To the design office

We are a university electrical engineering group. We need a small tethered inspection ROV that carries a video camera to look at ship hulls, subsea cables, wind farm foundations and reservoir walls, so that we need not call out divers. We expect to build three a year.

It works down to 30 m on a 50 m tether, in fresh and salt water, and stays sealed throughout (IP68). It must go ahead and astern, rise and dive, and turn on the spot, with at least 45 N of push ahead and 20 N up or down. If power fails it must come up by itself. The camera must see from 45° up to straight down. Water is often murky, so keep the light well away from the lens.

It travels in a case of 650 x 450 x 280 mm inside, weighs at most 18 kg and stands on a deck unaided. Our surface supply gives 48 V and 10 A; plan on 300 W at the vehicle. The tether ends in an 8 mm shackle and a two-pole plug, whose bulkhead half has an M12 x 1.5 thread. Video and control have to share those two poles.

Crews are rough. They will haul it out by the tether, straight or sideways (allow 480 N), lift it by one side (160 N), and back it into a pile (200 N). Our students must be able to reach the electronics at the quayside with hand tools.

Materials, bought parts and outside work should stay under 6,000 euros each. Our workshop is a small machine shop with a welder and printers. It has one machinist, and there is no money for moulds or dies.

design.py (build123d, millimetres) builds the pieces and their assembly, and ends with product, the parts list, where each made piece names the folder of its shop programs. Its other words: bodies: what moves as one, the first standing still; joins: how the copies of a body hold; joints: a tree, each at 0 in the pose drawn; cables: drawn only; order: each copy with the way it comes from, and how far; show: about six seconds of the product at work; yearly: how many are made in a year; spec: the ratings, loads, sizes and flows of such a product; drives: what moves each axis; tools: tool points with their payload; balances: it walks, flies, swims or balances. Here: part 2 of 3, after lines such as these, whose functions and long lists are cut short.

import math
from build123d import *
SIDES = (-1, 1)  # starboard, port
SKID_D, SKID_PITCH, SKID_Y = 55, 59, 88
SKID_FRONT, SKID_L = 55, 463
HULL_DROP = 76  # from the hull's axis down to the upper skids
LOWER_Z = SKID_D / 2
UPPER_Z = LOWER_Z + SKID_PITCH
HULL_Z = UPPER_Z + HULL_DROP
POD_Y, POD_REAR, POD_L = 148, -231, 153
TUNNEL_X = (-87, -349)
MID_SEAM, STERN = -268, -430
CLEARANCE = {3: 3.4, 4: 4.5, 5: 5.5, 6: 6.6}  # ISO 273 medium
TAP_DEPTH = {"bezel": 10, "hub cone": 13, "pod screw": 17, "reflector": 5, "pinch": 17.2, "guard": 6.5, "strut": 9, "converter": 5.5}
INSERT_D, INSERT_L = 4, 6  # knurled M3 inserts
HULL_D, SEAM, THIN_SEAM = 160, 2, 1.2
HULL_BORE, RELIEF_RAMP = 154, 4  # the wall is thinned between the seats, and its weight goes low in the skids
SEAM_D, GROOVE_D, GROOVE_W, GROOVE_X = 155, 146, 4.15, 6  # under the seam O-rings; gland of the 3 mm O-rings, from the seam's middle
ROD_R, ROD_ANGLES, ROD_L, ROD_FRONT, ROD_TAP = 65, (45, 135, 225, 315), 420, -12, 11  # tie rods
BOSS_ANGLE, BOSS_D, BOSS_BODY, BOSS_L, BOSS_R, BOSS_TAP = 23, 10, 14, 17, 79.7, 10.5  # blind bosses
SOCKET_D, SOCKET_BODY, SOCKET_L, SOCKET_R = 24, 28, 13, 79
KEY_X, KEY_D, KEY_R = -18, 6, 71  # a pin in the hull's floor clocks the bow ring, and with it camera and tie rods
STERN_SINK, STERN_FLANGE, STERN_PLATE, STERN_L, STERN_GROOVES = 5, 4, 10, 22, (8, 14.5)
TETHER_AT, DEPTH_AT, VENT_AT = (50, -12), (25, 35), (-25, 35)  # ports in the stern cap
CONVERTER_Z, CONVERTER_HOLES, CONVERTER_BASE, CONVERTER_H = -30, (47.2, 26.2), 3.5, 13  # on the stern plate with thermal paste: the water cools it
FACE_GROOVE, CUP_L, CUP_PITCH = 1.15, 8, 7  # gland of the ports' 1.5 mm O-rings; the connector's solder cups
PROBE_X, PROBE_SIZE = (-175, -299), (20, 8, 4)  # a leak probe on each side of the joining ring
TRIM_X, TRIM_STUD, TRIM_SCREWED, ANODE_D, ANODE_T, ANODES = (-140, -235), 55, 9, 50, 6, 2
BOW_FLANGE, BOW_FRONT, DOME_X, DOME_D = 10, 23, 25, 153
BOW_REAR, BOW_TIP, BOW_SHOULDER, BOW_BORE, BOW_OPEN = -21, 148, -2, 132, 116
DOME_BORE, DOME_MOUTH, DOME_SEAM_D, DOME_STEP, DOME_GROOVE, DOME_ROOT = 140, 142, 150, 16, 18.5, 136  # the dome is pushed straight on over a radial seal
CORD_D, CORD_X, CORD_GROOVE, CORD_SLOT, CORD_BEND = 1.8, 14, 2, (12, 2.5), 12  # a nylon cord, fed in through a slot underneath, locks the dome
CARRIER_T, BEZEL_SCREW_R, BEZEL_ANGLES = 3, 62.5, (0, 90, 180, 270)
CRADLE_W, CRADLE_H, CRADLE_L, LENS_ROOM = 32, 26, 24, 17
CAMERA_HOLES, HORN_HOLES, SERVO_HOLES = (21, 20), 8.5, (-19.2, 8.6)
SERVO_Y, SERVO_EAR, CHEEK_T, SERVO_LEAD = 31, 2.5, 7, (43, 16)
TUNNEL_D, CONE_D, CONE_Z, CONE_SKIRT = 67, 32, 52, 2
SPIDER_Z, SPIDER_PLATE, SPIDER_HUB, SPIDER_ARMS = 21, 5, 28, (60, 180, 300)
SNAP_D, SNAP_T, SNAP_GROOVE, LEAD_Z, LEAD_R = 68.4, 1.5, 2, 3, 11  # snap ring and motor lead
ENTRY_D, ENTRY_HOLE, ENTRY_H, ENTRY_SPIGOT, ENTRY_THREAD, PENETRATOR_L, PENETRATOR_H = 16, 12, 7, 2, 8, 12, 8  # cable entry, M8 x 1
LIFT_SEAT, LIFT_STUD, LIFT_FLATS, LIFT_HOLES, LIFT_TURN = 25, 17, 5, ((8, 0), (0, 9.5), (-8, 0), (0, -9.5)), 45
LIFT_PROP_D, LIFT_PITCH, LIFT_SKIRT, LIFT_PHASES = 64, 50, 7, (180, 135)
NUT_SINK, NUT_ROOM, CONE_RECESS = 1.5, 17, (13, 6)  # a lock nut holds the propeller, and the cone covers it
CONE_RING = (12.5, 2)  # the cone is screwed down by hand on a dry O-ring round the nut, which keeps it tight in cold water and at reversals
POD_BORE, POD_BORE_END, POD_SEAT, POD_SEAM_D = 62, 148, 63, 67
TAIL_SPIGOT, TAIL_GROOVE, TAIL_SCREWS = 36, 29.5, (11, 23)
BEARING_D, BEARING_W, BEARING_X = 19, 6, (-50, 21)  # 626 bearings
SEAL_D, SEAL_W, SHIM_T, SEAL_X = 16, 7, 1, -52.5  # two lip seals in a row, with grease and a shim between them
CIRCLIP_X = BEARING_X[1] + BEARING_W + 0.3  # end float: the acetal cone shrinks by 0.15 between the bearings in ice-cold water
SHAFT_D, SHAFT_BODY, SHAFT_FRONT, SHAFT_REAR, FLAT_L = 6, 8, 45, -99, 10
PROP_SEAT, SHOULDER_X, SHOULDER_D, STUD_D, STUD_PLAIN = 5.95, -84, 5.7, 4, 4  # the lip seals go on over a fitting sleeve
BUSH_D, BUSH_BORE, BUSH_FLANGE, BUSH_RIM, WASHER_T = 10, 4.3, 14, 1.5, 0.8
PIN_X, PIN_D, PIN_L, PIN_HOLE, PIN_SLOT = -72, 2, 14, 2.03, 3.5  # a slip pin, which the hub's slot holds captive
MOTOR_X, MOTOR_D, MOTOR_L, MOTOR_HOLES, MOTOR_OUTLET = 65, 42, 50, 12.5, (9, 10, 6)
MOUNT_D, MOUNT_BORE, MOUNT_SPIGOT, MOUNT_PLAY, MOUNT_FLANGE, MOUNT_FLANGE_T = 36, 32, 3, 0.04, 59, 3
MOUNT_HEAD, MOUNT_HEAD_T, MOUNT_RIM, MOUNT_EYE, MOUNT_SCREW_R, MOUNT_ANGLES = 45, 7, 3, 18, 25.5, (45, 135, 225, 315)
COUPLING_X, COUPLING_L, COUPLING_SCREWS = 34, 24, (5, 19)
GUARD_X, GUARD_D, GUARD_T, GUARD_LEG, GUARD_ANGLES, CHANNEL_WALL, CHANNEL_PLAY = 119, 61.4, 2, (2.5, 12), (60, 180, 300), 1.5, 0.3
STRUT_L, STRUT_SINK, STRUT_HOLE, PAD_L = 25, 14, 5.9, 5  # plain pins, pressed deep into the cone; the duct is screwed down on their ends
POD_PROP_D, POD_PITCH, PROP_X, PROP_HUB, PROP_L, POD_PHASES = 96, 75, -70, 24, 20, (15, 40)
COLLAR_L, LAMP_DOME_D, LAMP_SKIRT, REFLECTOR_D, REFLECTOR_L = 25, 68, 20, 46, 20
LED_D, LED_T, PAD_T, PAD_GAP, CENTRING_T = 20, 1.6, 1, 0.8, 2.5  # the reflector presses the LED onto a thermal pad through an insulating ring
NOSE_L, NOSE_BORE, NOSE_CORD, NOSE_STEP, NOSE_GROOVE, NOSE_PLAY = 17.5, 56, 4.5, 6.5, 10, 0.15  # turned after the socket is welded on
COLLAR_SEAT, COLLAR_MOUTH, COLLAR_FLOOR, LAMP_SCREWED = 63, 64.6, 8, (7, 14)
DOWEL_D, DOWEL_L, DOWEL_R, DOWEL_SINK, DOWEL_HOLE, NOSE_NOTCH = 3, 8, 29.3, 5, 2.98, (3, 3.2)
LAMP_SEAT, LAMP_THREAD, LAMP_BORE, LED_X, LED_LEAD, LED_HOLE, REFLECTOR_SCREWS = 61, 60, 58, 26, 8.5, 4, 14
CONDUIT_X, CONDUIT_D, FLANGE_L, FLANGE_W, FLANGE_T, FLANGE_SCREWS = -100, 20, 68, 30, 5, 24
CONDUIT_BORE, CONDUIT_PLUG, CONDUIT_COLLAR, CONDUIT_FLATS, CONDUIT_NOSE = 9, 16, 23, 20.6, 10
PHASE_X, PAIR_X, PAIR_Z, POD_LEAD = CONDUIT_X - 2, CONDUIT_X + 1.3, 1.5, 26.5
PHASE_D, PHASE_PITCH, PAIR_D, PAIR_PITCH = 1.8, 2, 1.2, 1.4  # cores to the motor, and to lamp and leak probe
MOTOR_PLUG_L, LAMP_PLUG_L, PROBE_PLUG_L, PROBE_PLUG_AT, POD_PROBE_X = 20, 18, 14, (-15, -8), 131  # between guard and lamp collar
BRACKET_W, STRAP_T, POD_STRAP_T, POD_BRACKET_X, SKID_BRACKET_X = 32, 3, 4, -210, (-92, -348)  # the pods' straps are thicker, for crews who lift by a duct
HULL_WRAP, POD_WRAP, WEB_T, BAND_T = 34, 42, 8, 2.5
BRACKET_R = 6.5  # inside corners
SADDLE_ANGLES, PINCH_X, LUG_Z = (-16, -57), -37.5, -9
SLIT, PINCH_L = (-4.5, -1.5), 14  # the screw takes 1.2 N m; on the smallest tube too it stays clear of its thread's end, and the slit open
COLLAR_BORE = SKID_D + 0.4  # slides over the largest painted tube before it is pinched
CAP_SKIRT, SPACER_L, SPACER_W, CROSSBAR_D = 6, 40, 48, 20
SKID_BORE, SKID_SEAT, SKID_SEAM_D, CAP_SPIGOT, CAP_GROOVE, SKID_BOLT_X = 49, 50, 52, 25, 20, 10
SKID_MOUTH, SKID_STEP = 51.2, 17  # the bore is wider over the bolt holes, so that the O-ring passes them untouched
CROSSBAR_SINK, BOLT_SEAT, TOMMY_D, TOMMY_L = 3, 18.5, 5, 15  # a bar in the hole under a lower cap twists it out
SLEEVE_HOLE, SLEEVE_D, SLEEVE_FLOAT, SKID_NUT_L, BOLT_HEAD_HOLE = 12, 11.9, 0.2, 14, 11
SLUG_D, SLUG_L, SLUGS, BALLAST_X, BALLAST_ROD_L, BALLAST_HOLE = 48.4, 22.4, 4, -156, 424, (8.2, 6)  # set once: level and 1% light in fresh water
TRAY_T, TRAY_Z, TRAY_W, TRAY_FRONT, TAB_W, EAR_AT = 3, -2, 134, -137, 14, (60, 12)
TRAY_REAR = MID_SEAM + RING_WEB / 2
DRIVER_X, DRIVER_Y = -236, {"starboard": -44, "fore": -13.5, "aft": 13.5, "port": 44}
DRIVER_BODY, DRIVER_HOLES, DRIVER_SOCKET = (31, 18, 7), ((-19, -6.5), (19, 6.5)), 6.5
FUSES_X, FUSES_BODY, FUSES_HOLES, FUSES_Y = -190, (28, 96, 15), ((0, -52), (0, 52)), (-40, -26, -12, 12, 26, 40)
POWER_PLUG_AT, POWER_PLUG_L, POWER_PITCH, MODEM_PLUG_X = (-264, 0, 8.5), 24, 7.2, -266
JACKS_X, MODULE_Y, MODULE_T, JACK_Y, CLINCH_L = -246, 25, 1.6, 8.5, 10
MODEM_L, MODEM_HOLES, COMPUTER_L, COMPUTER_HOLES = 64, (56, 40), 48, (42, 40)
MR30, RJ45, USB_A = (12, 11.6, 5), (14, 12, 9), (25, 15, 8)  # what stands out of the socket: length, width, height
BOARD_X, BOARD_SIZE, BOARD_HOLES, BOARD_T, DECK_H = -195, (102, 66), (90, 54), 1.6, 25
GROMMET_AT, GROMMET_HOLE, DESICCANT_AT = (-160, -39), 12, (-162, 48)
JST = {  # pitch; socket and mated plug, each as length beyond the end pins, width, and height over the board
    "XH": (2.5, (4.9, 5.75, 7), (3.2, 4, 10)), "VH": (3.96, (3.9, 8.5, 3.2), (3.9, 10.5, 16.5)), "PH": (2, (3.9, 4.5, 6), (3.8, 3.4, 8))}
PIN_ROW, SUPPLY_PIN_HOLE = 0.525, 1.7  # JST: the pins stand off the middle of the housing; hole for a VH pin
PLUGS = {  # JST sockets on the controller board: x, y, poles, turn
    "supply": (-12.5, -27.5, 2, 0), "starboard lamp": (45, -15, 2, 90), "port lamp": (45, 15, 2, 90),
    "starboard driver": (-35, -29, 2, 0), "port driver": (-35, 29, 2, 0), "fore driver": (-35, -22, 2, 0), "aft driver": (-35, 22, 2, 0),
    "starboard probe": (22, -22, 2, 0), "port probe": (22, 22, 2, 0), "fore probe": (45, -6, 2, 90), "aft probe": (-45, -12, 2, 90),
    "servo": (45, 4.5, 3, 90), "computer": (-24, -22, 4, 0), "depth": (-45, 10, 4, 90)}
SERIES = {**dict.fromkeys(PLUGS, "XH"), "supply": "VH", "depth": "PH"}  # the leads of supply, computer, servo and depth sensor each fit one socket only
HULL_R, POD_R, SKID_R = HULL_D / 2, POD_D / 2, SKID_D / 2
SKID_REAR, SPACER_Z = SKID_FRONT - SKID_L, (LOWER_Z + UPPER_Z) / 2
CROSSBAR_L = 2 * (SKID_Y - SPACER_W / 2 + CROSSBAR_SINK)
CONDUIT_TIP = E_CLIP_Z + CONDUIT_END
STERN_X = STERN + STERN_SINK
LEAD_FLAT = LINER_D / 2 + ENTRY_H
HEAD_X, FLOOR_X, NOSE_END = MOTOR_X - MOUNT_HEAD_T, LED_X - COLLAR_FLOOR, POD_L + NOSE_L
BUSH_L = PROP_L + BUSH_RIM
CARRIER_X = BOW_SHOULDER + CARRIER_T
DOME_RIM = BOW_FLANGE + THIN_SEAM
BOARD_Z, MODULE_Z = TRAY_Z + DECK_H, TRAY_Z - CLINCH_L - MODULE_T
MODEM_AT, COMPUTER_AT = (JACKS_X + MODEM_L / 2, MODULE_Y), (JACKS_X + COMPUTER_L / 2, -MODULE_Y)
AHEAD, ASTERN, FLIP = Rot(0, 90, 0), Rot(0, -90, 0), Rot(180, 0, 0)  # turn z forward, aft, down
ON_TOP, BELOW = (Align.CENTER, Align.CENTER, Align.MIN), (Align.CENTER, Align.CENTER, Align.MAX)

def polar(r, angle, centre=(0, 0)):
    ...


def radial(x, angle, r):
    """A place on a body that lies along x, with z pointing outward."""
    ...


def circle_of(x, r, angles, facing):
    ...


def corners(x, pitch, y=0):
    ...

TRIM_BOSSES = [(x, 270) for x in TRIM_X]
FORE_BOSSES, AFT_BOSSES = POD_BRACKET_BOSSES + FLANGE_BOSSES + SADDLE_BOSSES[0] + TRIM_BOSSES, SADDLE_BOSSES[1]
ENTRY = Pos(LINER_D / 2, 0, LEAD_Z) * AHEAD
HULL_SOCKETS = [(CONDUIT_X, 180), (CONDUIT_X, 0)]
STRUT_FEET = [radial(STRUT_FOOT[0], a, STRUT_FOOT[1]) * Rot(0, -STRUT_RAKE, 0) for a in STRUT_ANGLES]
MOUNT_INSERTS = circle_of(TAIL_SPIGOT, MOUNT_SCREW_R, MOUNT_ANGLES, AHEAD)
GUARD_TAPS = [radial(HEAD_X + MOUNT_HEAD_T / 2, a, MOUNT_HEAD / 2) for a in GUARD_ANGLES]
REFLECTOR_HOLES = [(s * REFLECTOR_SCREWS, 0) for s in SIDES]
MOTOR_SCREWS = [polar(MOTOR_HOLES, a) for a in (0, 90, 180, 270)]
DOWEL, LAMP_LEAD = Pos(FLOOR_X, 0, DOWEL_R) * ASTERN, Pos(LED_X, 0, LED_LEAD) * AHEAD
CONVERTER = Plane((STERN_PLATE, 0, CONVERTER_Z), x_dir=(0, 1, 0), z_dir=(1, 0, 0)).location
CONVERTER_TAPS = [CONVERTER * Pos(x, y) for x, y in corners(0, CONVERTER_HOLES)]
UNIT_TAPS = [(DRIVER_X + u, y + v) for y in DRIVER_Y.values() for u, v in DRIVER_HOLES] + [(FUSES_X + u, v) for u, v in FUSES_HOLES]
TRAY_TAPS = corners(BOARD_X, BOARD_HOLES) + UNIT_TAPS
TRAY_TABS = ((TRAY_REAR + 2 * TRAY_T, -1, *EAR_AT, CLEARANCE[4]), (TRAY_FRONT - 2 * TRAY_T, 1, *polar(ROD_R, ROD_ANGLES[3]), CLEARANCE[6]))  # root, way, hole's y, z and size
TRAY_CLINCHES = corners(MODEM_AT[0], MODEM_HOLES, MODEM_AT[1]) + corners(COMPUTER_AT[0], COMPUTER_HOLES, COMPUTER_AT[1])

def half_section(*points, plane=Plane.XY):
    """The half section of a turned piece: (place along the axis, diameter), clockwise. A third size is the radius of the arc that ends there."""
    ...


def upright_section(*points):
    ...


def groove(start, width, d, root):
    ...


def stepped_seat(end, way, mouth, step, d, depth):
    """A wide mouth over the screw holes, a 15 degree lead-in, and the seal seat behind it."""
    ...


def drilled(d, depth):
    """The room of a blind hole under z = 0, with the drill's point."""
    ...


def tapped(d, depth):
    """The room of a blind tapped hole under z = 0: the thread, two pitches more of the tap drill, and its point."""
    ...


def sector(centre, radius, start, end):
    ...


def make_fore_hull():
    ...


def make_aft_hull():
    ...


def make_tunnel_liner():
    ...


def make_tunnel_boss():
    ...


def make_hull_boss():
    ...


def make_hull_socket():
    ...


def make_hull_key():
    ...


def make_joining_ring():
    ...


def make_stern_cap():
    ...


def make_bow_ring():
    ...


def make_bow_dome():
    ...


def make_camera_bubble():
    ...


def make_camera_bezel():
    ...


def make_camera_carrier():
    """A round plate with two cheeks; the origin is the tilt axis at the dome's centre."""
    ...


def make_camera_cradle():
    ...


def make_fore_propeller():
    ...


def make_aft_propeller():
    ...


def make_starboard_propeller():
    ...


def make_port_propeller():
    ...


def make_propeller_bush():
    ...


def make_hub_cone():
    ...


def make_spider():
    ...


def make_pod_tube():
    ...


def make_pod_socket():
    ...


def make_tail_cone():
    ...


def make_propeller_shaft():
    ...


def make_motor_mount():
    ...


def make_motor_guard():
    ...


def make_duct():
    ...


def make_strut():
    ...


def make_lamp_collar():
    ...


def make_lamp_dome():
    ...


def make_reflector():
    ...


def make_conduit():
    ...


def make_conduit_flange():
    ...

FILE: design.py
def pod_bracket_outline():
    """Two saddles and the web between them, with the hull's axis as origin."""
    pod = (POD_Y, 0)
    with BuildSketch() as outline:
        add(sector((0, 0), HULL_R + POD_STRAP_T, -HULL_WRAP, HULL_WRAP))
        add(sector(pod, POD_R + POD_STRAP_T, 180 - POD_WRAP, 180 + POD_WRAP))
        with Locations(((HULL_R + POD_Y - POD_R) / 2, 0)):
            Rectangle(POD_Y - POD_R - HULL_R, WEB_T)
        fillet([v for v in outline.vertices() if abs(abs(v.Y) - WEB_T / 2) < 0.01], BRACKET_R)
        Circle(HULL_R, mode=Mode.SUBTRACT)
        with Locations(pod):
            Circle(POD_R, mode=Mode.SUBTRACT)
    return outline.sketch


def on_strap(centre, angle, z, r):
    """A place on a bracket, with z pointing away from the hull's axis."""
    return Pos(*polar(r, angle, centre), z) * Rot(0, 0, angle) * AHEAD


POD_STRAP_HOLES = [on_strap((0, 0), s * BOSS_ANGLE, 0, HULL_R + POD_STRAP_T) for s in SIDES]
POD_WEB_HOLES = [Pos(HULL_R + 0.2, 0, POD_REAR + x - POD_BRACKET_X) * ASTERN for x in TAIL_SCREWS]
HULL_CENTRE = (-SKID_Y, HULL_DROP)  # seen from an upper skid
SADDLE_HOLE = on_strap(HULL_CENTRE, -BOSS_ANGLE, 0, HULL_R + STRAP_T)
PINCH = Pos(PINCH_X, LUG_Z, 0) * Rot(90, 0, 0)


def make_pod_bracket():
    with BuildPart() as bracket:
        extrude(pod_bracket_outline(), BRACKET_W / 2, both=True)
        with Locations(*POD_STRAP_HOLES):
            Hole(CLEARANCE[5] / 2, 5)
        with Locations(*POD_WEB_HOLES):
            CounterSinkHole(CLEARANCE[4] / 2, 4.5, 40, 90)
    return bracket.part


def skid_bracket_outline():
    """A saddle for the hull on a pinch collar, with the skid's axis as origin."""
    span, strap, band = math.hypot(*HULL_CENTRE), HULL_R + STRAP_T + BRACKET_R, SKID_R + BAND_T + BRACKET_R
    swing = math.acos((strap**2 + span**2 - band**2) / (2 * strap * span)) - math.atan(HULL_DROP / SKID_Y)
    throat, toe = polar(strap, math.degrees(swing), HULL_CENTRE), polar(HULL_R, SADDLE_ANGLES[1], HULL_CENTRE)
    with BuildSketch() as outline:
        Circle(SKID_R + BAND_T)
        add(sector(HULL_CENTRE, HULL_R + STRAP_T, SADDLE_ANGLES[1] + 10, SADDLE_ANGLES[0]))
        Polygon((toe[0], LUG_Z), (0, LUG_Z), (0, 0), throat, HULL_CENTRE, toe, align=None)
        fillet([v for v in outline.vertices() if abs(v.Y - LUG_Z) < 0.01 and toe[0] + 1 < v.X < 0], BRACKET_R)
        with Locations(throat):
            Circle(BRACKET_R, mode=Mode.SUBTRACT)
        with Locations(HULL_CENTRE):
            Circle(HULL_R, mode=Mode.SUBTRACT)
    return outline.sketch


def make_skid_bracket():
    with BuildPart() as bracket:
        extrude(skid_bracket_outline(), BRACKET_W / 2, both=True)
        Hole(COLLAR_BORE / 2)
        with Locations((0, SLIT[0])):
            Box(SKID_D, SLIT[1] - SLIT[0], BRACKET_W, align=(Align.MAX, Align.MIN, Align.CENTER), mode=Mode.SUBTRACT)
        with Locations(SADDLE_HOLE):
            Cylinder(CLEARANCE[5] / 2, 10, mode=Mode.SUBTRACT)
        with Locations(PINCH):
            Cylinder(CLEARANCE[4] / 2, SLIT[0] - LUG_Z, align=BELOW, mode=Mode.SUBTRACT)
            add(tapped(4, TAP_DEPTH["pinch"]), mode=Mode.SUBTRACT)
    return bracket.part


def skid_tube(top, bottom):
    front, rear = ([*stepped_seat(end, way, SKID_MOUTH, SKID_STEP, SKID_SEAT, CAP_SPIGOT + 1), (end + way * (CAP_SPIGOT + 2), SKID_BORE)] for end, way in ((SKID_L, -1), (0, 1)))
    with BuildPart() as tube:
        revolve(half_section((0, SKID_D), (SKID_L, SKID_D), *front, *rear[::-1]), Axis.X)
        for d, angle in ((top, 90), (bottom, 270)):
            if d:
                with Locations(*[radial(x, angle, SKID_R) for x in (SKID_BOLT_X, SKID_L - SKID_BOLT_X)]):
                    Hole(d / 2, 5)
    return tube.part


def make_upper_skid():
    return skid_tube(0, CLEARANCE[6])


def make_lower_skid():
    return skid_tube(CLEARANCE[6], BOLT_HEAD_HOLE)


def cap_section():
    pilot, spigot = SKID_MOUTH - 0.1, SKID_SEAT - 0.1
    return half_section((-CAP_SPIGOT, 0), (-CAP_SPIGOT, spigot - 1), (1 - CAP_SPIGOT, spigot), *groove(-CAP_GROOVE - 2.5, 2.5, spigot, SKID_SEAT - 3.2), (-SKID_STEP - 1, spigot), (-SKID_STEP, pilot),
                        (0, pilot), (0, SKID_SEAM_D), (THIN_SEAM, SKID_SEAM_D), (THIN_SEAM, SKID_D), (CAP_SKIRT, SKID_D), (CAP_SKIRT + SKID_R, 0, SKID_R))


CAP_BOLT, CAP_SLEEVE, CAP_TOMMY = radial(-SKID_BOLT_X, 270, SKID_MOUTH / 2), radial(-SKID_BOLT_X, 90, SKID_MOUTH / 2), radial(CAP_SKIRT + 1, 270, SKID_R)
SLEEVE_L = SKID_MOUTH / 2 + BOLT_SEAT


def make_upper_cap():
    with BuildPart() as cap:
        revolve(cap_section(), Axis.X)
        with Locations(CAP_BOLT):
            Hole(SLEEVE_HOLE / 2, SKID_NUT_L + SLEEVE_FLOAT)
    return cap.part


def make_lower_cap():
    with BuildPart() as cap:
        revolve(cap_section(), Axis.X)
        with Locations(CAP_SLEEVE):
            CounterBoreHole(BOLT_HEAD_HOLE / 2, SLEEVE_HOLE / 2, SLEEVE_L + SLEEVE_FLOAT)
        with Locations(CAP_TOMMY):
            add(drilled(TOMMY_D, TOMMY_L), mode=Mode.SUBTRACT)
        with Locations(Pos(-CAP_SPIGOT, 0, 0) * ASTERN):
            Hole(BALLAST_HOLE[0] / 2, BALLAST_HOLE[1])  # takes the ballast rod
    return cap.part


def saddle_bush(bore, length):
    """A bush under z = 0 whose top lies against a skid's bore."""
    with BuildPart() as bush:
        revolve(upright_section((-length, bore), (-length, SLEEVE_D - 0.8), (0.4 - length, SLEEVE_D), (0, SLEEVE_D), (0, bore)), Axis.Z)
        with BuildSketch(Plane.YZ):
            Rectangle(2 * SLEEVE_D, 4)
            with Locations((0, -SKID_MOUTH / 2)):
                Circle(SKID_MOUTH / 2, mode=Mode.SUBTRACT)
        extrude(amount=SLEEVE_D, both=True, mode=Mode.SUBTRACT)
    return bush.part


def make_skid_sleeve():
    return saddle_bush(CLEARANCE[6], SLEEVE_L)


def make_skid_nut():
    return saddle_bush(6, SKID_NUT_L)  # M6


def spacer_outline():
    with BuildSketch() as outline:
        Rectangle(SPACER_W, 31)  # the tips keep a small land
        with Locations(*[(0, s * SKID_PITCH / 2) for s in SIDES]):
            Circle(SKID_R, mode=Mode.SUBTRACT)
    return outline.sketch


SPACER_BOLT, SPACER_SOCKET = Pos(0, SKID_PITCH / 2 - SKID_R, SPACER_L / 2 - SKID_BOLT_X) * Rot(-90, 0, 0), Pos(-SPACER_W / 2, 0, 0) * ASTERN


def make_spacer():
    with BuildPart() as spacer:
        extrude(spacer_outline(), SPACER_L / 2, both=True)
        with Locations(SPACER_BOLT):
            Hole(CLEARANCE[6] / 2)
        with Locations(SPACER_SOCKET):
            Hole(CROSSBAR_D / 2 + 0.1, CROSSBAR_SINK)
    return spacer.part


def make_crossbar():
    with BuildPart() as bar:
        with BuildSketch():
            Circle(CROSSBAR_D / 2)  # solid, so that its two welds shut no air in
        extrude(amount=CROSSBAR_L / 2, both=True)
    return bar.part


def make_ballast_slug():
    with BuildPart() as slug:
        revolve(half_section((0, 8.5), (0, SLUG_D - 2), (1, SLUG_D), (SLUG_L - 1, SLUG_D), (SLUG_L, SLUG_D - 2), (SLUG_L, 8.5)), Axis.X)
    return slug.part


# ======== Electronics


def make_tray():
    rear, front = (tab[0] for tab in TRAY_TABS)
    with BuildPart() as tray:
        with BuildSketch(Plane.XY.offset(TRAY_Z)):
            with Locations(((rear + front) / 2, 0)):
                Rectangle(front - rear, TRAY_W)
            for places, d in ((TRAY_TAPS, 3), (TRAY_CLINCHES, 4.2), ([GROMMET_AT], GROMMET_HOLE)):
                with Locations(*places):
                    Circle(d / 2, mode=Mode.SUBTRACT)
        extrude(amount=-TRAY_T)
        # Two ears bend up to the joining ring, and two legs down to the lower tie rods.
        for x, way, y, z, d in TRAY_TABS:
            axis = TRAY_Z - TRAY_T / 2 - way * 1.5 * TRAY_T
            for s in SIDES:
                with BuildSketch(Plane.XZ.offset(-s * y)):
                    add(sector((x, axis), 2 * TRAY_T, 90 - way * 90, 180 - way * 90))
                    with Locations((x, axis)):
                        Circle(TRAY_T, mode=Mode.SUBTRACT)
                extrude(amount=TAB_W / 2, both=True)
                with BuildSketch(Plane.YZ.offset(x + way * TRAY_T)):
                    with Locations((s * y, (axis + z) / 2)):
                        Rectangle(TAB_W, abs(z - axis))
                    with Locations((s * y, z)):
                        Circle(TAB_W / 2)
                        Circle(d / 2, mode=Mode.SUBTRACT)
                extrude(amount=way * TRAY_T)
    return tray.part


def make_controller_board():
    with BuildPart() as board:
        with BuildSketch():
            Rectangle(*BOARD_SIZE)
            with Locations(*corners(0, BOARD_HOLES)):
                Circle(1.6, mode=Mode.SUBTRACT)
            with Locations((PLUGS["supply"][0], PLUGS["supply"][1] + PIN_ROW)):
                with GridLocations(JST["VH"][0], 0, 2, 1):
                    Circle(SUPPLY_PIN_HOLE / 2, mode=Mode.SUBTRACT)
        extrude(amount=BOARD_T)
    return board.part




def module(size, holes, blocks, sockets=()):
    """A board or base plate (length, width, thickness) with M3 clearance holes, blocks (x, y, length, width, height) on it, and sockets (x, y, z, plug) that open toward -x."""
    with BuildPart() as unit:
        with BuildSketch():
            RectangleRounded(*size[:2], 1.5)
        extrude(amount=size[2])
        for x, y, *block in blocks:
            with Locations((x, y, size[2])):
                Box(*block, align=ON_TOP)
        with Locations(*holes):
            Hole(CLEARANCE[3] / 2)
        for x, y, z, grip in sockets:
            with Locations((x, y, z)):
                add(socket_plug(*grip), mode=Mode.SUBTRACT)
    return unit.part


def socket_plug(length, width, height):
    """A keyed plug: its nose lies in the socket ahead of x = 0, and its grip stands out behind."""
    with BuildPart() as part:
        Box(length, width, height, align=(Align.MAX, Align.CENTER, Align.CENTER))
        Box(7, width - 3, height - 2.5, align=(Align.MIN, Align.CENTER, Align.CENTER))
    return part.part


def make_converter():
    return module((58, 37, CONVERTER_BASE), corners(0, CONVERTER_HOLES), [(0, 0, 40, 35, CONVERTER_H - CONVERTER_BASE)])


def make_fuse_block():
    return module((FUSES_BODY[0], 112, 2), FUSES_HOLES, [(0, 0, *FUSES_BODY), *[(FUSES_BODY[0] / 2, y, 8, 11, 4) for y in FUSES_Y]])


def make_motor_driver():
    return module((44, 20, 2), DRIVER_HOLES, [(0, 0, *DRIVER_BODY)], [(-DRIVER_BODY[0] / 2, 0, DRIVER_SOCKET, MR30)])


def make_modem():
    edge = -MODEM_L / 2
    return module((MODEM_L, 46, MODULE_T), corners(0, MODEM_HOLES), [(edge + 10, JACK_Y, 20, 16, 13), (edge + 4, -JACK_Y, 8, 11, 10), (2, 6, 11, 11, 2), (14, -9, 14, 12, 8)],
                  [(edge, JACK_Y, MODULE_T + 6.5, RJ45)])


def make_computer():
    edge = -COMPUTER_L / 2
    return module((COMPUTER_L, 46, MODULE_T), corners(0, COMPUTER_HOLES), [(edge + 10, -JACK_Y, 20, 16, 13), (edge + 7, JACK_Y, 14, 14, 8), (8, -4, 14, 14, 6), (2, 20, 16, 6, 9)],
                  [(edge, -JACK_Y, MODULE_T + 6.5, RJ45), (edge, JACK_Y, MODULE_T + 4, USB_A)])


def make_camera():
    with BuildPart() as camera:
        with BuildSketch():
            RectangleRounded(CAMERA_HOLES[1] + 5, CAMERA_HOLES[0] + 5, 2)
            with Locations(*corners(0, CAMERA_HOLES[::-1])):
                Circle(1.2, mode=Mode.SUBTRACT)
        extrude(amount=-1.6)
        revolve(upright_section((0, 0), (0, 16), (10, 16), (10, 12), (18, 12), (18, 15), (25, 15), (25, 11), (24, 10), (24, 0)), Axis.Z)  # M12 lens in its holder
        with Locations((0, 0, -1.6)):
            Box(5, 9, 3.4, align=BELOW)  # USB socket
    return camera.part


def make_servo_case():
    with BuildPart() as case:
        with Locations((-5.3, 0, -15.9)):
            Box(22.8, 12.2, 22.7, align=ON_TOP)
        fillet(case.edges().filter_by(Axis.Z), 0.6)
        with BuildSketch():
            with Locations((-5.3, 0)):
                RectangleRounded(32.3, 12.2, 1)
            with Locations(*[(x, 0) for x in SERVO_HOLES]):
                Circle(1.15, mode=Mode.SUBTRACT)
        extrude(amount=SERVO_EAR)
        Cylinder(5.8, 10.8, align=ON_TOP)
        with Locations((-6.6, 0)):
            Cylinder(2.8, 10.8, align=ON_TOP)
        with Locations((0, 0, 10.8)):
            Hole(2.45, 2)
    return case.part


def make_servo_output():
    with BuildPart() as output:
        revolve(upright_section((8.8, 0), (8.8, 4.8), (11.3, 4.8), (11.3, 7.2), (13, 7.2), (13, 22), (15, 22), (15, 0)), Axis.Z)  # spline with its round horn
        with Locations(*[(0, s * HORN_HOLES) for s in SIDES]):
            Hole(1.15)
    return output.part


def make_lift_motor_base():
    with BuildPart() as base:
        with BuildSketch():
            Circle(12.8)
            with PolarLocations(12.8, 3, 45, 270):  # the fourth notch is the potted lead outlet
                Circle(4.3, mode=Mode.SUBTRACT)
            with Locations(*LIFT_HOLES):
                Circle(1.5, mode=Mode.SUBTRACT)
        extrude(amount=3.5)
        Cylinder(4.4, LIFT_SEAT - 3, align=ON_TOP)  # carries the stator and two sleeve bearings
        Hole(2.23)
    return base.part


def windings(d, bore, start, end, stack):
    with BuildPart() as stator:
        with Locations((0, 0, (start + end) / 2)):
            Cylinder(d / 2, stack)
            Cylinder(d / 2 - 1, end - start)
            Hole(bore / 2)
            with PolarLocations(0.42 * d, 12):
                Box(0.3 * d, 0.04 * d, 2 * end, mode=Mode.SUBTRACT)
    return stator.part


def make_lift_motor_windings():
    return windings(22, 8.8, 3.9, LIFT_SEAT - 3, 12)


def make_lift_motor_bell():
    top = LIFT_SEAT + LIFT_STUD
    with BuildPart() as bell:
        revolve(upright_section((0.5, 0), (0.5, 4.4), (22.5, 4.4), (22.5, 22.5), (4, 22.5), (4, 27.9), (23.4, 27.9), (24, 26.7), (24, 12), (LIFT_SEAT, 12), (LIFT_SEAT, 6),
                                (top - 0.6, 6), (top, 4.8), (top, 0)), Axis.Z)
        with Locations(*[(0, s * (LIFT_FLATS / 2 + 1), LIFT_SEAT) for s in SIDES]):
            Box(8, 2, LIFT_STUD, align=ON_TOP, mode=Mode.SUBTRACT)
        with PolarLocations(8.8, 6, 30):
            Hole(2)
        with BuildSketch():
            RegularPolygon(2.5 / 2, 6, major_radius=False)  # a key from below holds the rotor against the propeller's nut
        extrude(amount=4, mode=Mode.SUBTRACT)
    return bell.part


def make_pod_motor_base():
    with BuildPart() as base:
        revolve(upright_section((0, 5.06), (0, MOTOR_D), (4, MOTOR_D), (8, 36), (8, 14), (MOTOR_L - 4, 14), (MOTOR_L - 4, 5.06)), Axis.Z)
        with Locations((0, 24, 0)):
            Box(*MOTOR_OUTLET, align=ON_TOP)  # lead outlet
        with Locations(*MOTOR_SCREWS):
            Cylinder(1.5, 6, align=ON_TOP, mode=Mode.SUBTRACT)
    return base.part


def make_pod_motor_windings():
    return windings(35, 14, 9, MOTOR_L - 5, 28)


def make_pod_motor_bell():
    with BuildPart() as bell:
        revolve(upright_section((-18, 0), (-18, 4.2), (-17.6, 5), (MOTOR_L - 3.5, 5), (MOTOR_L - 3.5, 35.6), (9, 35.6), (9, MOTOR_D), (MOTOR_L - 2, MOTOR_D), (MOTOR_L, 38), (MOTOR_L, 0)), Axis.Z)
        with Locations((-3, 0, -18)):
            Box(2, 6, 11, align=ON_TOP, mode=Mode.SUBTRACT)  # flat for the set screw
        with Locations((0, 0, MOTOR_L)):
            with PolarLocations(11.5, 6):
                Hole(3.5, 4)
    return bell.part


def make_coupling():
    cuts = [p for x in (8.5, 10.5, 12.5, 14.5) for p in groove(x, 0.6, 16, 12)]
    with BuildPart() as coupling:
        revolve(half_section((0, SHAFT_D), (0, 16), *cuts, (COUPLING_L, 16), (COUPLING_L, 5), (COUPLING_L / 2, 5), (COUPLING_L / 2, SHAFT_D)), Axis.X)
        with Locations(*[(x, 0, 0) for x in COUPLING_SCREWS]):
            Cylinder(2, 9, align=ON_TOP, mode=Mode.SUBTRACT)
    return coupling.part


def make_shaft_seal():
    with BuildPart() as seal:  # the sprung lip faces the water at +z
        revolve(upright_section((0, 9), (0, SEAL_D), (SEAL_W, SEAL_D), (SEAL_W, 13.4), (2, 13.2), (2, 10.2), (6.5, 10.6), (6.5, 9), (5.4, SHAFT_D), (4.6, SHAFT_D), (2, 8.8)), Axis.Z)
    return seal.part


def make_led():
    with BuildPart() as led:
        Cylinder(LED_D / 2, LED_T, align=ON_TOP)
        with Locations((-LED_LEAD, 0)):
            Hole(LED_HOLE / 2)  # the lead comes through this notch
        with Locations((0.5 - LED_LEAD, 0, LED_T)):
            Box(3, 6, 1.6, align=ON_TOP)  # insulated terminals, entered from below
        revolve(upright_section((LED_T, 0), (LED_T, 6), (2.4, 6), (5.4, 0, 3)), Axis.Z)
    return led.part


def make_thermal_pad():
    with BuildPart() as pad:
        Cylinder(LED_D / 2, PAD_T, align=ON_TOP)
        with Locations((-LED_LEAD, 0)):
            Hole(LED_HOLE / 2)
    return pad.part


def make_lamp_potting():
    """Holds the lamp's two cores in the collar's floor, so that no pull reaches the LED."""
    with BuildPart() as potting:
        with BuildSketch():
            Circle(LED_HOLE / 2)
            with GridLocations(0, PAIR_PITCH, 1, 2):
                Circle(PAIR_D / 2, mode=Mode.SUBTRACT)
        extrude(amount=-COLLAR_FLOOR)
    return potting.part


def inline_connector(length, width, height):
    """A mated pair that lies in a lead along x."""
    with BuildPart() as pair:
        with BuildSketch(Plane.YZ):
            RectangleRounded(width, height, 1)
        extrude(amount=length / 2, both=True)
    return pair.part


def bulkhead(thread, length, flats, high, nose=None, pins=()):
    """A potted fitting whose hexagon seals on z = 0 with an O-ring; nose: diameter and length above the hexagon; pins: solder cups on the dry side."""
    with BuildPart() as fitting:
        with BuildSketch():
            RegularPolygon(flats / 2, 6, major_radius=False)
        extrude(amount=high)
        revolve(upright_section((0, thread), (0, thread + 3.9), (FACE_GROOVE, thread + 3.9), (FACE_GROOVE, thread)), Axis.Z, mode=Mode.SUBTRACT)
        Cylinder(thread / 2, length, align=BELOW)
        if nose:
            with Locations((0, 0, high)):
                Cylinder(nose[0] / 2, nose[1], align=ON_TOP)
        for x in pins:
            with Locations((x, 0, -length)):
                Cylinder(1.25, CUP_L, align=BELOW)
    return fitting.part


def bored_ring(bore, d, high, align=ON_TOP):
    with BuildPart() as ring:
        Cylinder(d / 2, high, align=align)
        Hole(bore / 2)
    return ring.part


def open_ring(bore, d, high, gap):
    with BuildPart() as ring:
        add(bored_ring(bore, d, high))
        Box(gap, d, 2 * high, align=(Align.CENTER, Align.MAX, Align.CENTER), mode=Mode.SUBTRACT)
    return ring.part


def make_snap_ring():
    with BuildPart() as ring:
        add(open_ring(SNAP_D - 5.6, SNAP_D, SNAP_T, 14))
        with Locations(*[polar(SNAP_D / 2 - 4.5, 270 + s * 20) for s in SIDES]):
            Cylinder(3.2, SNAP_T, align=ON_TOP)  # lugs for the pliers
            Hole(1.25)
    return ring.part


def locking_cord(mouth):
    radius = mouth / 2
    with BuildPart() as cord:
        with BuildLine(Plane.YZ) as path:
            CenterArc((0, 0), radius, -90, -340)
            CenterArc((0, -radius - CORD_BEND), CORD_BEND, 90, -90)  # the tail to pull it by
        with BuildSketch(Plane.XY.offset(-radius - CORD_BEND)):
            with Locations((0, CORD_BEND)):
                Circle(CORD_D / 2)
        sweep(path=path.wire())
    return cord.part


def make_potting():
    """Poured round the seven cores, whose strands are sealed with solder."""
    with BuildPart() as potting:
        with BuildSketch(Plane.XY.offset(-CONDUIT_NOSE)):
            Circle(CONDUIT_BORE / 2)
            with Locations((PHASE_X - CONDUIT_X, 0)):
                with GridLocations(0, PHASE_PITCH, 1, 3):
                    Circle(PHASE_D / 2, mode=Mode.SUBTRACT)
            with Locations((PAIR_X - CONDUIT_X, 0)):
                with GridLocations(PAIR_PITCH, 2 * PAIR_Z, 2, 2):
                    Circle(PAIR_D / 2, mode=Mode.SUBTRACT)
        extrude(amount=CONDUIT_NOSE + CONDUIT_TIP)
    return potting.part


def make_grommet():
    with BuildPart() as grommet:
        revolve(upright_section((-TRAY_T - 1.5, 9), (-TRAY_T - 1.5, 16), *groove(-TRAY_T, TRAY_T, 16, GROMMET_HOLE), (1.5, 16), (1.5, 9)), Axis.Z)
    return grommet.part


def plug(series, poles):
    pitch, socket, housing = JST[series]
    with BuildPart() as pair:
        Box(pitch * (poles - 1) + socket[0], *socket[1:], align=ON_TOP)
        with Locations((0, 0, housing[2])):
            Box(pitch * (poles - 1) + housing[0], housing[1], housing[2] - socket[2], align=BELOW)
    return pair.part


def make_leak_probe():
    with BuildPart() as probe:
        Box(*PROBE_SIZE, align=ON_TOP)
    return probe.part


def make_desiccant():
    with BuildPart() as sachet:
        Box(24, 18, 10, align=BELOW)
        fillet(sachet.edges().group_by(Axis.Z)[0], 4)
    return sachet.part


# ======== Standard parts


def o_ring(bore, cord):
    with BuildPart() as ring:
        Torus((bore + cord) / 2, cord / 2)
    return ring.part


def screw(d, length, head, key=0):
    """head: its half section from the seat upward; key: the hexagon socket across flats."""
    with BuildPart() as part:
        revolve(upright_section((-length, 0), (-length, 0.77 * d), (0.12 * d - length, d), *head), Axis.Z)
        if key:
            with BuildSketch(Plane.XY.offset(head[-1][0])):
                RegularPolygon(key / 2, 6, major_radius=False)
            extrude(amount=-0.33 * d, mode=Mode.SUBTRACT)
    return part.part


def cap_screw(d, length):
    head, key = {3: (5.5, 2.5), 4: (7, 3), 6: (10, 5)}[d]
    return screw(d, length, [(0, d), (0, head), (0.9 * d, head), (d, 0.9 * head), (d, 0)], key)


def button_screw(d, length):
    return screw(d, length, [(0, d), (0, 1.9 * d), (0.08 * d, 1.9 * d), (0.55 * d, 0.77 * d, d), (0.55 * d, 0)], {3: 2, 4: 2.5, 5: 3}[d])


def make_duct_screw():
    return screw(3, 12, [(0, 3), (0, 6.9), (0.6, 6.9), (0.6, 5.2), (1.65, 2.4, 3), (1.65, 0)], 2)


def make_shoulder_screw():
    return screw(3, 7, [(-1.5, 3), (-1.5, 2.2), (0, 2.2), (0, 4), (5, 4), (5, 3.76), (6, 3.76), (6, 7), (8.7, 7), (9, 6.4), (9, 0)], 2)


def nut(d, flats, high, top=None):
    with BuildPart() as part:
        with BuildSketch():
            RegularPolygon(flats / 2, 6, major_radius=False)
        extrude(amount=high)
        if top:
            revolve(upright_section((high, 0), *top), Axis.Z)
        Cylinder(d / 2, high + 2.4, align=ON_TOP, mode=Mode.SUBTRACT)
    return part.part


def post(length):
    with BuildPart() as part:
        Cylinder(0.59 * 5.5, length, align=ON_TOP)
        chamfer(part.edges().filter_by(GeomType.CIRCLE), 0.08 * 5.5)
        with BuildSketch():
            RegularPolygon(5.5 / 2, 6, major_radius=False, rotation=30)
        extrude(amount=length, mode=Mode.INTERSECT)
        with Locations((0, 0, length)):
            Hole(1.5, 6)
        Cylinder(1.175, 0.75, align=BELOW)
        with Locations((0, 0, -0.75)):
            Cylinder(1.5, 5.25, align=BELOW)
        chamfer(part.edges().group_by(Axis.Z)[0], 0.3)
    return part.part


def dowel(d, length):
    with BuildPart() as part:
        Cylinder(d / 2, length, align=ON_TOP)
        chamfer(part.edges().filter_by(GeomType.CIRCLE), 0.1 * d)
    return part.part


def rod(d, length):
    with BuildPart() as part:
        Cylinder(d / 2, length, align=BELOW)
        chamfer(part.edges().group_by(Axis.Z)[0], 0.1 * d)
    return part.part


# ======== Where things stand

HULL = Pos(0, 0, HULL_Z)
PIVOT = HULL * Pos(DOME_X, 0, 0)
SERVO = PIVOT * Plane((0, SERVO_Y, 0), x_dir=(0, 0, 1), z_dir=(0, -1, 0)).location
CAMERA = PIVOT * Pos(-CRADLE_L / 2, 0, 0) * AHEAD

STERN_CAP = HULL * Pos(STERN_X, 0, 0)
TUNNELS = [HULL * Pos(TUNNEL_X[0], 0, 0) * Rot(0, 0, 180), HULL * Pos(TUNNEL_X[1], 0, 0)]  # cable entries face the tray
LIFT_MOTORS = [t * Pos(0, 0, SPIDER_Z) * Rot(0, 0, LIFT_TURN) for t in TUNNELS]
LIFT_ROTORS = [HULL * Pos(x, 0, SPIDER_Z) * Rot(0, 0, a) for x, a in zip(TUNNEL_X, LIFT_PHASES)]
PODS = [HULL * Rot(90 - 90 * s, 0, 0) * Pos(POD_REAR, POD_Y, 0) for s in SIDES]  # the starboard pod is the port one, rolled over
SHAFTS = [p * Rot(a, 0, 0) for p, a in zip(PODS, POD_PHASES)]
COLLARS = [HULL * Pos(POD_REAR + POD_L, s * POD_Y, 0) for s in SIDES]
POD_MOTORS = [p * Pos(MOTOR_X, 0, 0) * AHEAD for p in PODS]
POD_BRACKETS = [HULL * Rot(90 - 90 * s, 0, 0) * Plane.YZ.offset(POD_BRACKET_X).location for s in SIDES]
SKID_BRACKETS = [Pos(x, s * SKID_Y, UPPER_Z) * Rot(0, 0, 90 - 90 * s) * Plane.YZ.location for x in SKID_BRACKET_X for s in SIDES]
CONDUITS = [HULL * radial(x, a, SOCKET_R) for x, a in HULL_SOCKETS]
UPPER_CAPS, LOWER_CAPS = [[Pos(x, s * SKID_Y, z) * Rot(0, 0, a) for s in SIDES for x, a in ((SKID_FRONT, 0), (SKID_REAR, 180))] for z in (UPPER_Z, LOWER_Z)]
SPACER_X = (SKID_FRONT - SPACER_L / 2, SKID_REAR + SPACER_L / 2)
SPACERS = [Plane((x, s * SKID_Y, SPACER_Z), x_dir=(0, s, 0), z_dir=(way, 0, 0)).location for x, way in zip(SPACER_X, (1, -1)) for s in SIDES]
BALLAST = [Pos(BALLAST_X, s * SKID_Y, LOWER_Z) for s in SIDES]
TRIMS = [HULL * radial(x, a, BOSS_R) for x, a in TRIM_BOSSES]
PROBE_Z, POD_PROBE_Z = (-math.sqrt(bore**2 - PROBE_SIZE[1] ** 2) / 2 for bore in (HULL_BORE, POD_BORE))
PLUG_X, MOTOR_SOCKET_X, MOTOR_SOCKET_Z = POD_REAR + POD_L, DRIVER_X - DRIVER_BODY[0] / 2, TRAY_Z + DRIVER_SOCKET
PATCH_JACKS, USB_JACK = [(JACKS_X, s * (MODULE_Y - JACK_Y), MODULE_Z - 6.5) for s in SIDES], (JACKS_X, -MODULE_Y - JACK_Y, MODULE_Z - 4)
MODEM_FEED = (MODULE_Y + JACK_Y, MODULE_Z - 5)
TRAY_TOP, UNDER_TRAY, BOARD = HULL * Pos(0, 0, TRAY_Z), HULL * Pos(0, 0, TRAY_Z - CLINCH_L), HULL * Pos(BOARD_X, 0, BOARD_Z)


def plugs_of(series, poles):
    return [BOARD * Pos(x, y, BOARD_T) * Rot(0, 0, turn) for name, (x, y, n, turn) in PLUGS.items() if (SERIES[name], n) == (series, poles)]


if __name__ == "__main__":
    liner, boss, hull_socket, spider, hub_cone = make_tunnel_liner(), make_hull_boss(), make_hull_socket(), make_spider(), make_hub_cone()
    lift_base, lift_windings, lift_bell = make_lift_motor_base(), make_lift_motor_windings(), make_lift_motor_bell()
    pod_base, pod_windings, pod_bell = make_pod_motor_base(), make_pod_motor_windings(), make_pod_motor_bell()
    pod_tube, pod_socket, tail_cone, shaft, mount, duct, strut = make_pod_tube(), make_pod_socket(), make_tail_cone(), make_propeller_shaft(), make_motor_mount(), make_duct(), make_strut()
    collar, lamp_dome, reflector, led, coupling, shaft_seal = make_lamp_collar(), make_lamp_dome(), make_reflector(), make_led(), make_coupling(), make_shaft_seal()
    conduit, flange, pod_bracket, skid_bracket, driver = make_conduit(), make_conduit_flange(), make_pod_bracket(), make_skid_bracket(), make_motor_driver()
    upper_skid, lower_skid, upper_cap, lower_cap, spacer, crossbar, slug = make_upper_skid(), make_lower_skid(), make_upper_cap(), make_lower_cap(), make_spacer(), make_crossbar(), make_ballast_slug()
    tapping_screw, servo_screw = [screw(2.2, length, [(0, 2.2), (0, 4.2), (1.06, 4.2), (1.83, 2.8), (1.83, 0)]) for length in (6.5, 9.5)]
    sunk_screw = screw(4, 50, [(-2.48, 4), (0, 8.96), (0, 0)], 2.5)
    insert = bored_ring(3, INSERT_D, INSERT_L, BELOW)
    set_screw = screw(4, 5, [(0, 4), (0, 0)], 2)
    hull_screw, m3x6, m3x8, m3x12 = button_screw(5, 12), button_screw(3, 6), cap_screw(3, 8), cap_screw(3, 12)

    def at(places, part):
        return [place * part for place in places]

    assembly = Compound(children=[
        HULL * make_fore_hull(),  # Fore hull-1
        HULL * make_aft_hull(),  # Aft hull-1
        *at(TUNNELS, liner),  # Tunnel liner
        *at([t * ENTRY for t in TUNNELS], make_tunnel_boss()),  # Tunnel boss
        *at([HULL * radial(x, a, BOSS_R) for x, a in FORE_BOSSES + AFT_BOSSES], boss),  # Hull boss
        *at(CONDUITS, hull_socket),  # Hull socket
        HULL * radial(KEY_X, 270, BOSS_R) * make_hull_key(),  # Hull key-1
        HULL * Pos(MID_SEAM, 0, 0) * make_joining_ring(),  # Joining ring-1
        STERN_CAP * make_stern_cap(),  # Stern cap-1
        HULL * make_bow_ring(),  # Bow ring-1
        HULL * Pos(DOME_RIM, 0, 0) * make_bow_dome(),  # Bow dome-1
        *at([HULL * Pos(x, 0, 0) * AHEAD for x in (0, MID_SEAM)], o_ring(155, 2.5)),  # Hull seam ring
        HULL * Pos(BOW_FLANGE + THIN_SEAM / 2, 0, 0) * AHEAD * o_ring(DOME_SEAM_D, 1.5),  # Dome seam ring-1
        HULL * Pos(DOME_GROOVE + 1.6, 0, 0) * AHEAD * o_ring(DOME_ROOT, 2.5),  # Dome seal-1
        HULL * Pos(CORD_X, 0, 0) * locking_cord(DOME_MOUTH),  # Locking cord-1
        *at([HULL * Pos(x + GROOVE_W / 2, 0, 0) * AHEAD for x in (-GROOVE_X - GROOVE_W, MID_SEAM + GROOVE_X, MID_SEAM - GROOVE_X - GROOVE_W, *[STERN_X + g for g in STERN_GROOVES])], o_ring(GROOVE_D, 3)),  # Hull seal
        *at([HULL * p for p in circle_of(ROD_FRONT, ROD_R, ROD_ANGLES, AHEAD)], rod(6, ROD_L)),  # Tie rod
        *at([STERN_CAP * p for p in circle_of(0, ROD_R, ROD_ANGLES, ASTERN)], bored_ring(6.7, 11, 1)),  # Bonded seal
        *at([STERN_CAP * p for p in circle_of(-1, ROD_R, ROD_ANGLES, ASTERN)], nut(6, 10, 4.8, [(4.8, 9.5), (7.25, 9.5), (12, 0, 4.75)])),  # Cap nut
        STERN_CAP * Pos(0, *TETHER_AT) * ASTERN * bulkhead(12, 14, 19, 7, (15.5, 20), (-CUP_PITCH / 2, CUP_PITCH / 2)),  # Tether connector-1
        STERN_CAP * Pos(-FACE_GROOVE / 2, *TETHER_AT) * ASTERN * o_ring(12, 1.5),  # Connector seal-1
        *at([STERN_CAP * Pos(-FACE_GROOVE / 2, *port) * ASTERN for port in (DEPTH_AT, VENT_AT)], o_ring(10, 1.5)),  # Port seal
        STERN_CAP * Pos(0, *DEPTH_AT) * ASTERN * bulkhead(10, 16, 16, 8, (12, 3)),  # Depth sensor-1
        STERN_CAP * Pos(0, *VENT_AT) * ASTERN * bulkhead(10, 10, 16, 6, (13, 8)),  # Vent plug-1
        STERN_CAP * CONVERTER * make_converter(),  # Converter-1
        *at([STERN_CAP * tap * Pos(0, 0, CONVERTER_BASE) for tap in CONVERTER_TAPS], m3x8),  # Converter screw
        *at([t * Pos(0, 0, TRIM_STUD - TRIM_SCREWED) for t in TRIMS], rod(5, TRIM_STUD)),  # Trim stud
        *at(TRIMS, nut(5, 8, 4.7)),  # Stud nut
        *at([t * Pos(0, 0, 4.7 + k * ANODE_T) for t in TRIMS for k in range(ANODES)], bored_ring(CLEARANCE[5], ANODE_D, ANODE_T)),  # Anode
        *at([t * Pos(0, 0, 4.7 + ANODES * ANODE_T) for t in TRIMS], nut(5, 8, 4.7, [(4.7, 7.5), (6.2, 6.4), (6.2, 0)])),  # Anode nut
        PIVOT * make_camera_carrier(),  # Camera carrier-1
        HULL * Pos(CARRIER_X, 0, 0) * AHEAD * make_camera_bubble(),  # Camera bubble-1
        HULL * Pos(CARRIER_X, 0, 0) * make_camera_bezel(),  # Camera bezel-1
        *at([HULL * p for p in circle_of(BOW_REAR, BEZEL_SCREW_R, BEZEL_ANGLES, ASTERN)], cap_screw(3, 30)),  # Bezel screw
        PIVOT * make_camera_cradle(),  # Camera cradle-1
        CAMERA * make_camera(),  # Camera-1
        SERVO * make_servo_case(),  # Servo case-1
        SERVO * make_servo_output(),  # Servo output-1
        *at([CAMERA * Pos(x, y, -1.6) * FLIP for x, y in corners(0, CAMERA_HOLES[::-1])], tapping_screw),  # Camera screw
        *at([SERVO * Pos(0, s * HORN_HOLES, 13) * FLIP for s in SIDES], tapping_screw),  # Horn screw
        *at([SERVO * Pos(x, 0, 0) * FLIP for x in SERVO_HOLES], servo_screw),  # Servo screw
        PIVOT * radial(0, 180, CRADLE_W / 2) * insert,  # Pivot insert-1
        PIVOT * radial(0, 180, CRADLE_W / 2) * make_shoulder_screw(),  # Pivot screw-1
        *at([t * Pos(LEAD_FLAT, 0, LEAD_Z) * AHEAD for t in TUNNELS], bulkhead(ENTRY_THREAD, PENETRATOR_L, 13, PENETRATOR_H)),  # Penetrator
        *at([t * Pos(LEAD_FLAT + FACE_GROOVE / 2, 0, LEAD_Z) * AHEAD for t in TUNNELS], o_ring(ENTRY_THREAD, 1.5)),  # Penetrator seal
        *at([t * Pos(0, 0, SPIDER_Z) for t in TUNNELS], spider),  # Spider
        *at([t * Pos(0, 0, SPIDER_Z) for t in TUNNELS], make_snap_ring()),  # Snap ring
        *at(LIFT_MOTORS, lift_base),  # Lift motor base
        *at(LIFT_MOTORS, lift_windings),  # Lift motor windings
        *at(LIFT_ROTORS, lift_bell),  # Lift motor bell
        *at([m * Pos(x, y, -SPIDER_PLATE) * FLIP for m in LIFT_MOTORS for x, y in LIFT_HOLES], button_screw(3, 8)),  # Lift motor screw
        LIFT_ROTORS[0] * Pos(0, 0, LIFT_SEAT) * make_fore_propeller(),  # Fore propeller-1
        LIFT_ROTORS[1] * Pos(0, 0, LIFT_SEAT) * make_aft_propeller(),  # Aft propeller-1
        *at([t * Pos(0, 0, CONE_Z - NUT_SINK) for t in TUNNELS], nut(6, 10, 5.2, [(5.2, 9.4), (7, 8), (7, 0)])),  # Lift nut
        *at([t * Pos(0, 0, CONE_Z - NUT_SINK / 2) for t in TUNNELS], o_ring(*CONE_RING)),  # Cone ring
        *at([t * Pos(0, 0, CONE_Z) for t in TUNNELS], hub_cone),  # Hub cone
        HULL * make_tray(),  # Tray-1
        *at([HULL * Pos(TRAY_REAR + TRAY_T, s * EAR_AT[0], EAR_AT[1]) * AHEAD for s in SIDES], cap_screw(4, 8)),  # Tray screw
        *at([TRAY_TOP * Pos(x, y) * FLIP for x, y in TRAY_CLINCHES], bored_ring(3, 4.2, CLINCH_L)),  # Clinch standoff
        TRAY_TOP * Pos(*GROMMET_AT) * make_grommet(),  # Grommet-1
        TRAY_TOP * Pos(FUSES_X, 0) * make_fuse_block(),  # Fuse block-1
        *at([TRAY_TOP * Pos(DRIVER_X, y) for y in DRIVER_Y.values()], driver),  # Motor driver
        *at([TRAY_TOP * Pos(x, y, 2) for x, y in UNIT_TAPS], m3x6),  # Driver screw
        *at([HULL * Pos(MOTOR_SOCKET_X, y, MOTOR_SOCKET_Z) for y in DRIVER_Y.values()], socket_plug(*MR30)),  # Motor plug
        HULL * Pos(POWER_PLUG_AT) * inline_connector(POWER_PLUG_L, 8.2, 16),  # Power connector-1
        UNDER_TRAY * Pos(*MODEM_AT) * FLIP * make_modem(),  # Modem-1
        HULL * Pos(MODEM_PLUG_X, *MODEM_FEED) * inline_connector(LAMP_PLUG_L, 3.5, 6.5),  # Modem connector-1
        UNDER_TRAY * Pos(*COMPUTER_AT) * FLIP * make_computer(),  # Video computer-1
        *at([HULL * Pos(jack) for jack in PATCH_JACKS], socket_plug(*RJ45)),  # Patch plug
        HULL * Pos(USB_JACK) * socket_plug(*USB_A),  # Camera plug-1
        *at([UNDER_TRAY * Pos(x, y, -MODULE_T) * FLIP for x, y in TRAY_CLINCHES], m3x6),  # Module screw
        *at([TRAY_TOP * Pos(x, y) for x, y in corners(BOARD_X, BOARD_HOLES)], post(DECK_H)),  # Board post
        BOARD * make_controller_board(),  # Controller board-1
        *at([BOARD * Pos(x, y, BOARD_T) for x, y in corners(0, BOARD_HOLES)], m3x6),  # Board screw
        *at(plugs_of("XH", 2), plug("XH", 2)),  # Two-pole plug
        *at(plugs_of("XH", 3), plug("XH", 3)),  # Three-pole plug
        *at(plugs_of("XH", 4), plug("XH", 4)),  # Four-pole plug
        *at(plugs_of("VH", 2), plug("VH", 2)),  # Supply plug
        *at(plugs_of("PH", 4), plug("PH", 4)),  # Depth plug
        *at([HULL * Pos(x, 0, PROBE_Z) for x in PROBE_X] + [HULL * Pos(POD_REAR + POD_PROBE_X, s * POD_Y, POD_PROBE_Z) for s in SIDES], make_leak_probe()),  # Leak probe
        TRAY_TOP * Pos(*DESICCANT_AT, -TRAY_T) * make_desiccant(),  # Desiccant-1
        *at(PODS, pod_tube),  # Pod tube
        *at([p * radial(CONDUIT_X - POD_REAR, 180, POD_R) for p in PODS], pod_socket),  # Pod socket
        *at(PODS, tail_cone),  # Tail cone
        *at([p * Pos(TAIL_GROOVE + 1.6, 0, 0) * AHEAD for p in PODS], o_ring(POD_SEAT - 4, 2.5)),  # Tail seal
        *at([p * Pos(x, 0, 0) * AHEAD for p in PODS for x in (-THIN_SEAM / 2, POD_L + THIN_SEAM / 2)], o_ring(POD_SEAM_D, 1.5)),  # Pod seam ring
        *at([p * Pos(SEAL_X - k * (SEAL_W + SHIM_T), 0, 0) * ASTERN for p in PODS for k in (0, 1)], shaft_seal),  # Shaft seal
        *at([p * Pos(SEAL_X - SEAL_W, 0, 0) * ASTERN for p in PODS], bored_ring(10, SEAL_D, SHIM_T)),  # Seal shim
        *at([p * Pos(x, 0, 0) * AHEAD for p in PODS for x in BEARING_X], bored_ring(10.3, BEARING_D, BEARING_W)),  # Bearing outer ring
        *at([p * Pos(x, 0, 0) * AHEAD for p in PODS for x in BEARING_X], bored_ring(SHAFT_D, 10.2, BEARING_W)),  # Bearing inner ring
        *at([p * Pos(CIRCLIP_X, 0, 0) * AHEAD for p in PODS], open_ring(15.6, BEARING_D + 1, 1, 5)),  # Circlip
        *at(SHAFTS, shaft),  # Propeller shaft
        *at([s * Pos(COUPLING_X, 0, 0) for s in SHAFTS], coupling),  # Coupling
        *at([s * Pos(COUPLING_X + x, 0, flat + 5) for s in SHAFTS for x, flat in zip(COUPLING_SCREWS, (SHAFT_D / 2 - 0.5, 2))], set_screw),  # Set screw
        *at([p * t for p in PODS for t in MOUNT_INSERTS], insert),  # Mount insert
        *at(PODS, mount),  # Motor mount
        *at([p * t * Pos(0, 0, MOUNT_FLANGE_T) for p in PODS for t in MOUNT_INSERTS], m3x8),  # Mount screw
        *at(POD_MOTORS, pod_base),  # Pod motor base
        *at(POD_MOTORS, pod_windings),  # Pod motor windings
        *at([s * Pos(MOTOR_X, 0, 0) * AHEAD for s in SHAFTS], pod_bell),  # Pod motor bell
        *at([m * Pos(x, y, -MOUNT_HEAD_T) * FLIP for m in POD_MOTORS for x, y in MOTOR_SCREWS], m3x12),  # Pod motor screw
        *at(PODS, make_motor_guard()),  # Motor guard
        *at([p * t * Pos(0, 0, GUARD_LEG[0]) for p in PODS for t in GUARD_TAPS], button_screw(3, 8)),  # Guard screw
        *at([s * radial(PIN_X, 0, -PIN_L / 2) for s in SHAFTS], dowel(PIN_D, PIN_L)),  # Drive pin
        *at([s * Pos(PROP_X, 0, 0) * AHEAD for s in SHAFTS], make_propeller_bush()),  # Propeller bush
        SHAFTS[0] * Pos(PROP_X, 0, 0) * AHEAD * make_starboard_propeller(),  # Starboard propeller-1
        SHAFTS[1] * Pos(PROP_X, 0, 0) * AHEAD * make_port_propeller(),  # Port propeller-1
        *at([s * Pos(PROP_X - BUSH_L, 0, 0) * ASTERN for s in SHAFTS], bored_ring(4.3, 9, WASHER_T)),  # Propeller washer
        *at([s * Pos(PROP_X - BUSH_L - WASHER_T, 0, 0) * ASTERN for s in SHAFTS], nut(STUD_D, 7, 3.2, [(3.2, 6.6), (5, 5.6), (5, 0)])),  # Propeller nut
        *at(PODS, duct),  # Duct
        *at([p * foot for p in PODS for foot in STRUT_FEET], strut),  # Strut
        *at([p * foot * Pos(0, 0, STRUT_L + PAD_L) for p in PODS for foot in STRUT_FEET], make_duct_screw()),  # Duct screw
        *at(COLLARS, collar),  # Lamp collar
        *at([c * Pos(NOSE_GROOVE + 1.25, 0, 0) * AHEAD for c in COLLARS], o_ring(COLLAR_SEAT - 3.2, 2)),  # Collar seal
        *at([c * Pos(NOSE_CORD, 0, 0) for c in COLLARS], locking_cord(COLLAR_MOUTH)),  # Collar cord
        *at([c * DOWEL * Pos(0, 0, -DOWEL_SINK) for c in COLLARS], dowel(DOWEL_D, DOWEL_L)),  # Collar pin
        *at([c * LAMP_LEAD for c in COLLARS], make_lamp_potting()),  # Lamp potting
        *at([c * Pos(LED_X, 0, 0) * AHEAD for c in COLLARS], make_thermal_pad()),  # Thermal pad
        *at([c * Pos(LED_X + PAD_GAP, 0, 0) * AHEAD for c in COLLARS], led),  # LED
        *at([c * Pos(LED_X + PAD_GAP + LED_T, 0, 0) * AHEAD for c in COLLARS], bored_ring(6.4, 12, CENTRING_T)),  # Centring ring
        *at([p * Pos(GUARD_X, POD_LEAD, 0) for p in PODS], inline_connector(MOTOR_PLUG_L, MR30[2], MR30[1])),  # Motor connector
        *at([c * Pos(0, 0, LED_LEAD) for c in COLLARS], inline_connector(LAMP_PLUG_L, 6.5, 3.5)),  # Lamp connector
        *at([HULL * Pos(PLUG_X, s * (POD_Y + PROBE_PLUG_AT[0]), PROBE_PLUG_AT[1]) for s in SIDES], inline_connector(PROBE_PLUG_L, 5, 3.5)),  # Probe connector
        *at([c * Pos(LED_X, 0, 0) for c in COLLARS], reflector),  # Reflector
        *at([c * Pos(FLOOR_X, y, z) * ASTERN for c in COLLARS for y, z in REFLECTOR_HOLES], m3x12),  # Reflector screw
        *at([c * Pos(COLLAR_L + 3.25, 0, 0) * AHEAD for c in COLLARS], o_ring(LAMP_SEAT - 3.2, 2)),  # Lamp seal
        *at([c * Pos(COLLAR_L, 0, 0) for c in COLLARS], lamp_dome),  # Lamp dome
        *at(POD_BRACKETS, pod_bracket),  # Pod bracket
        *at([b * h for b in POD_BRACKETS for h in POD_WEB_HOLES], sunk_screw),  # Pod screw
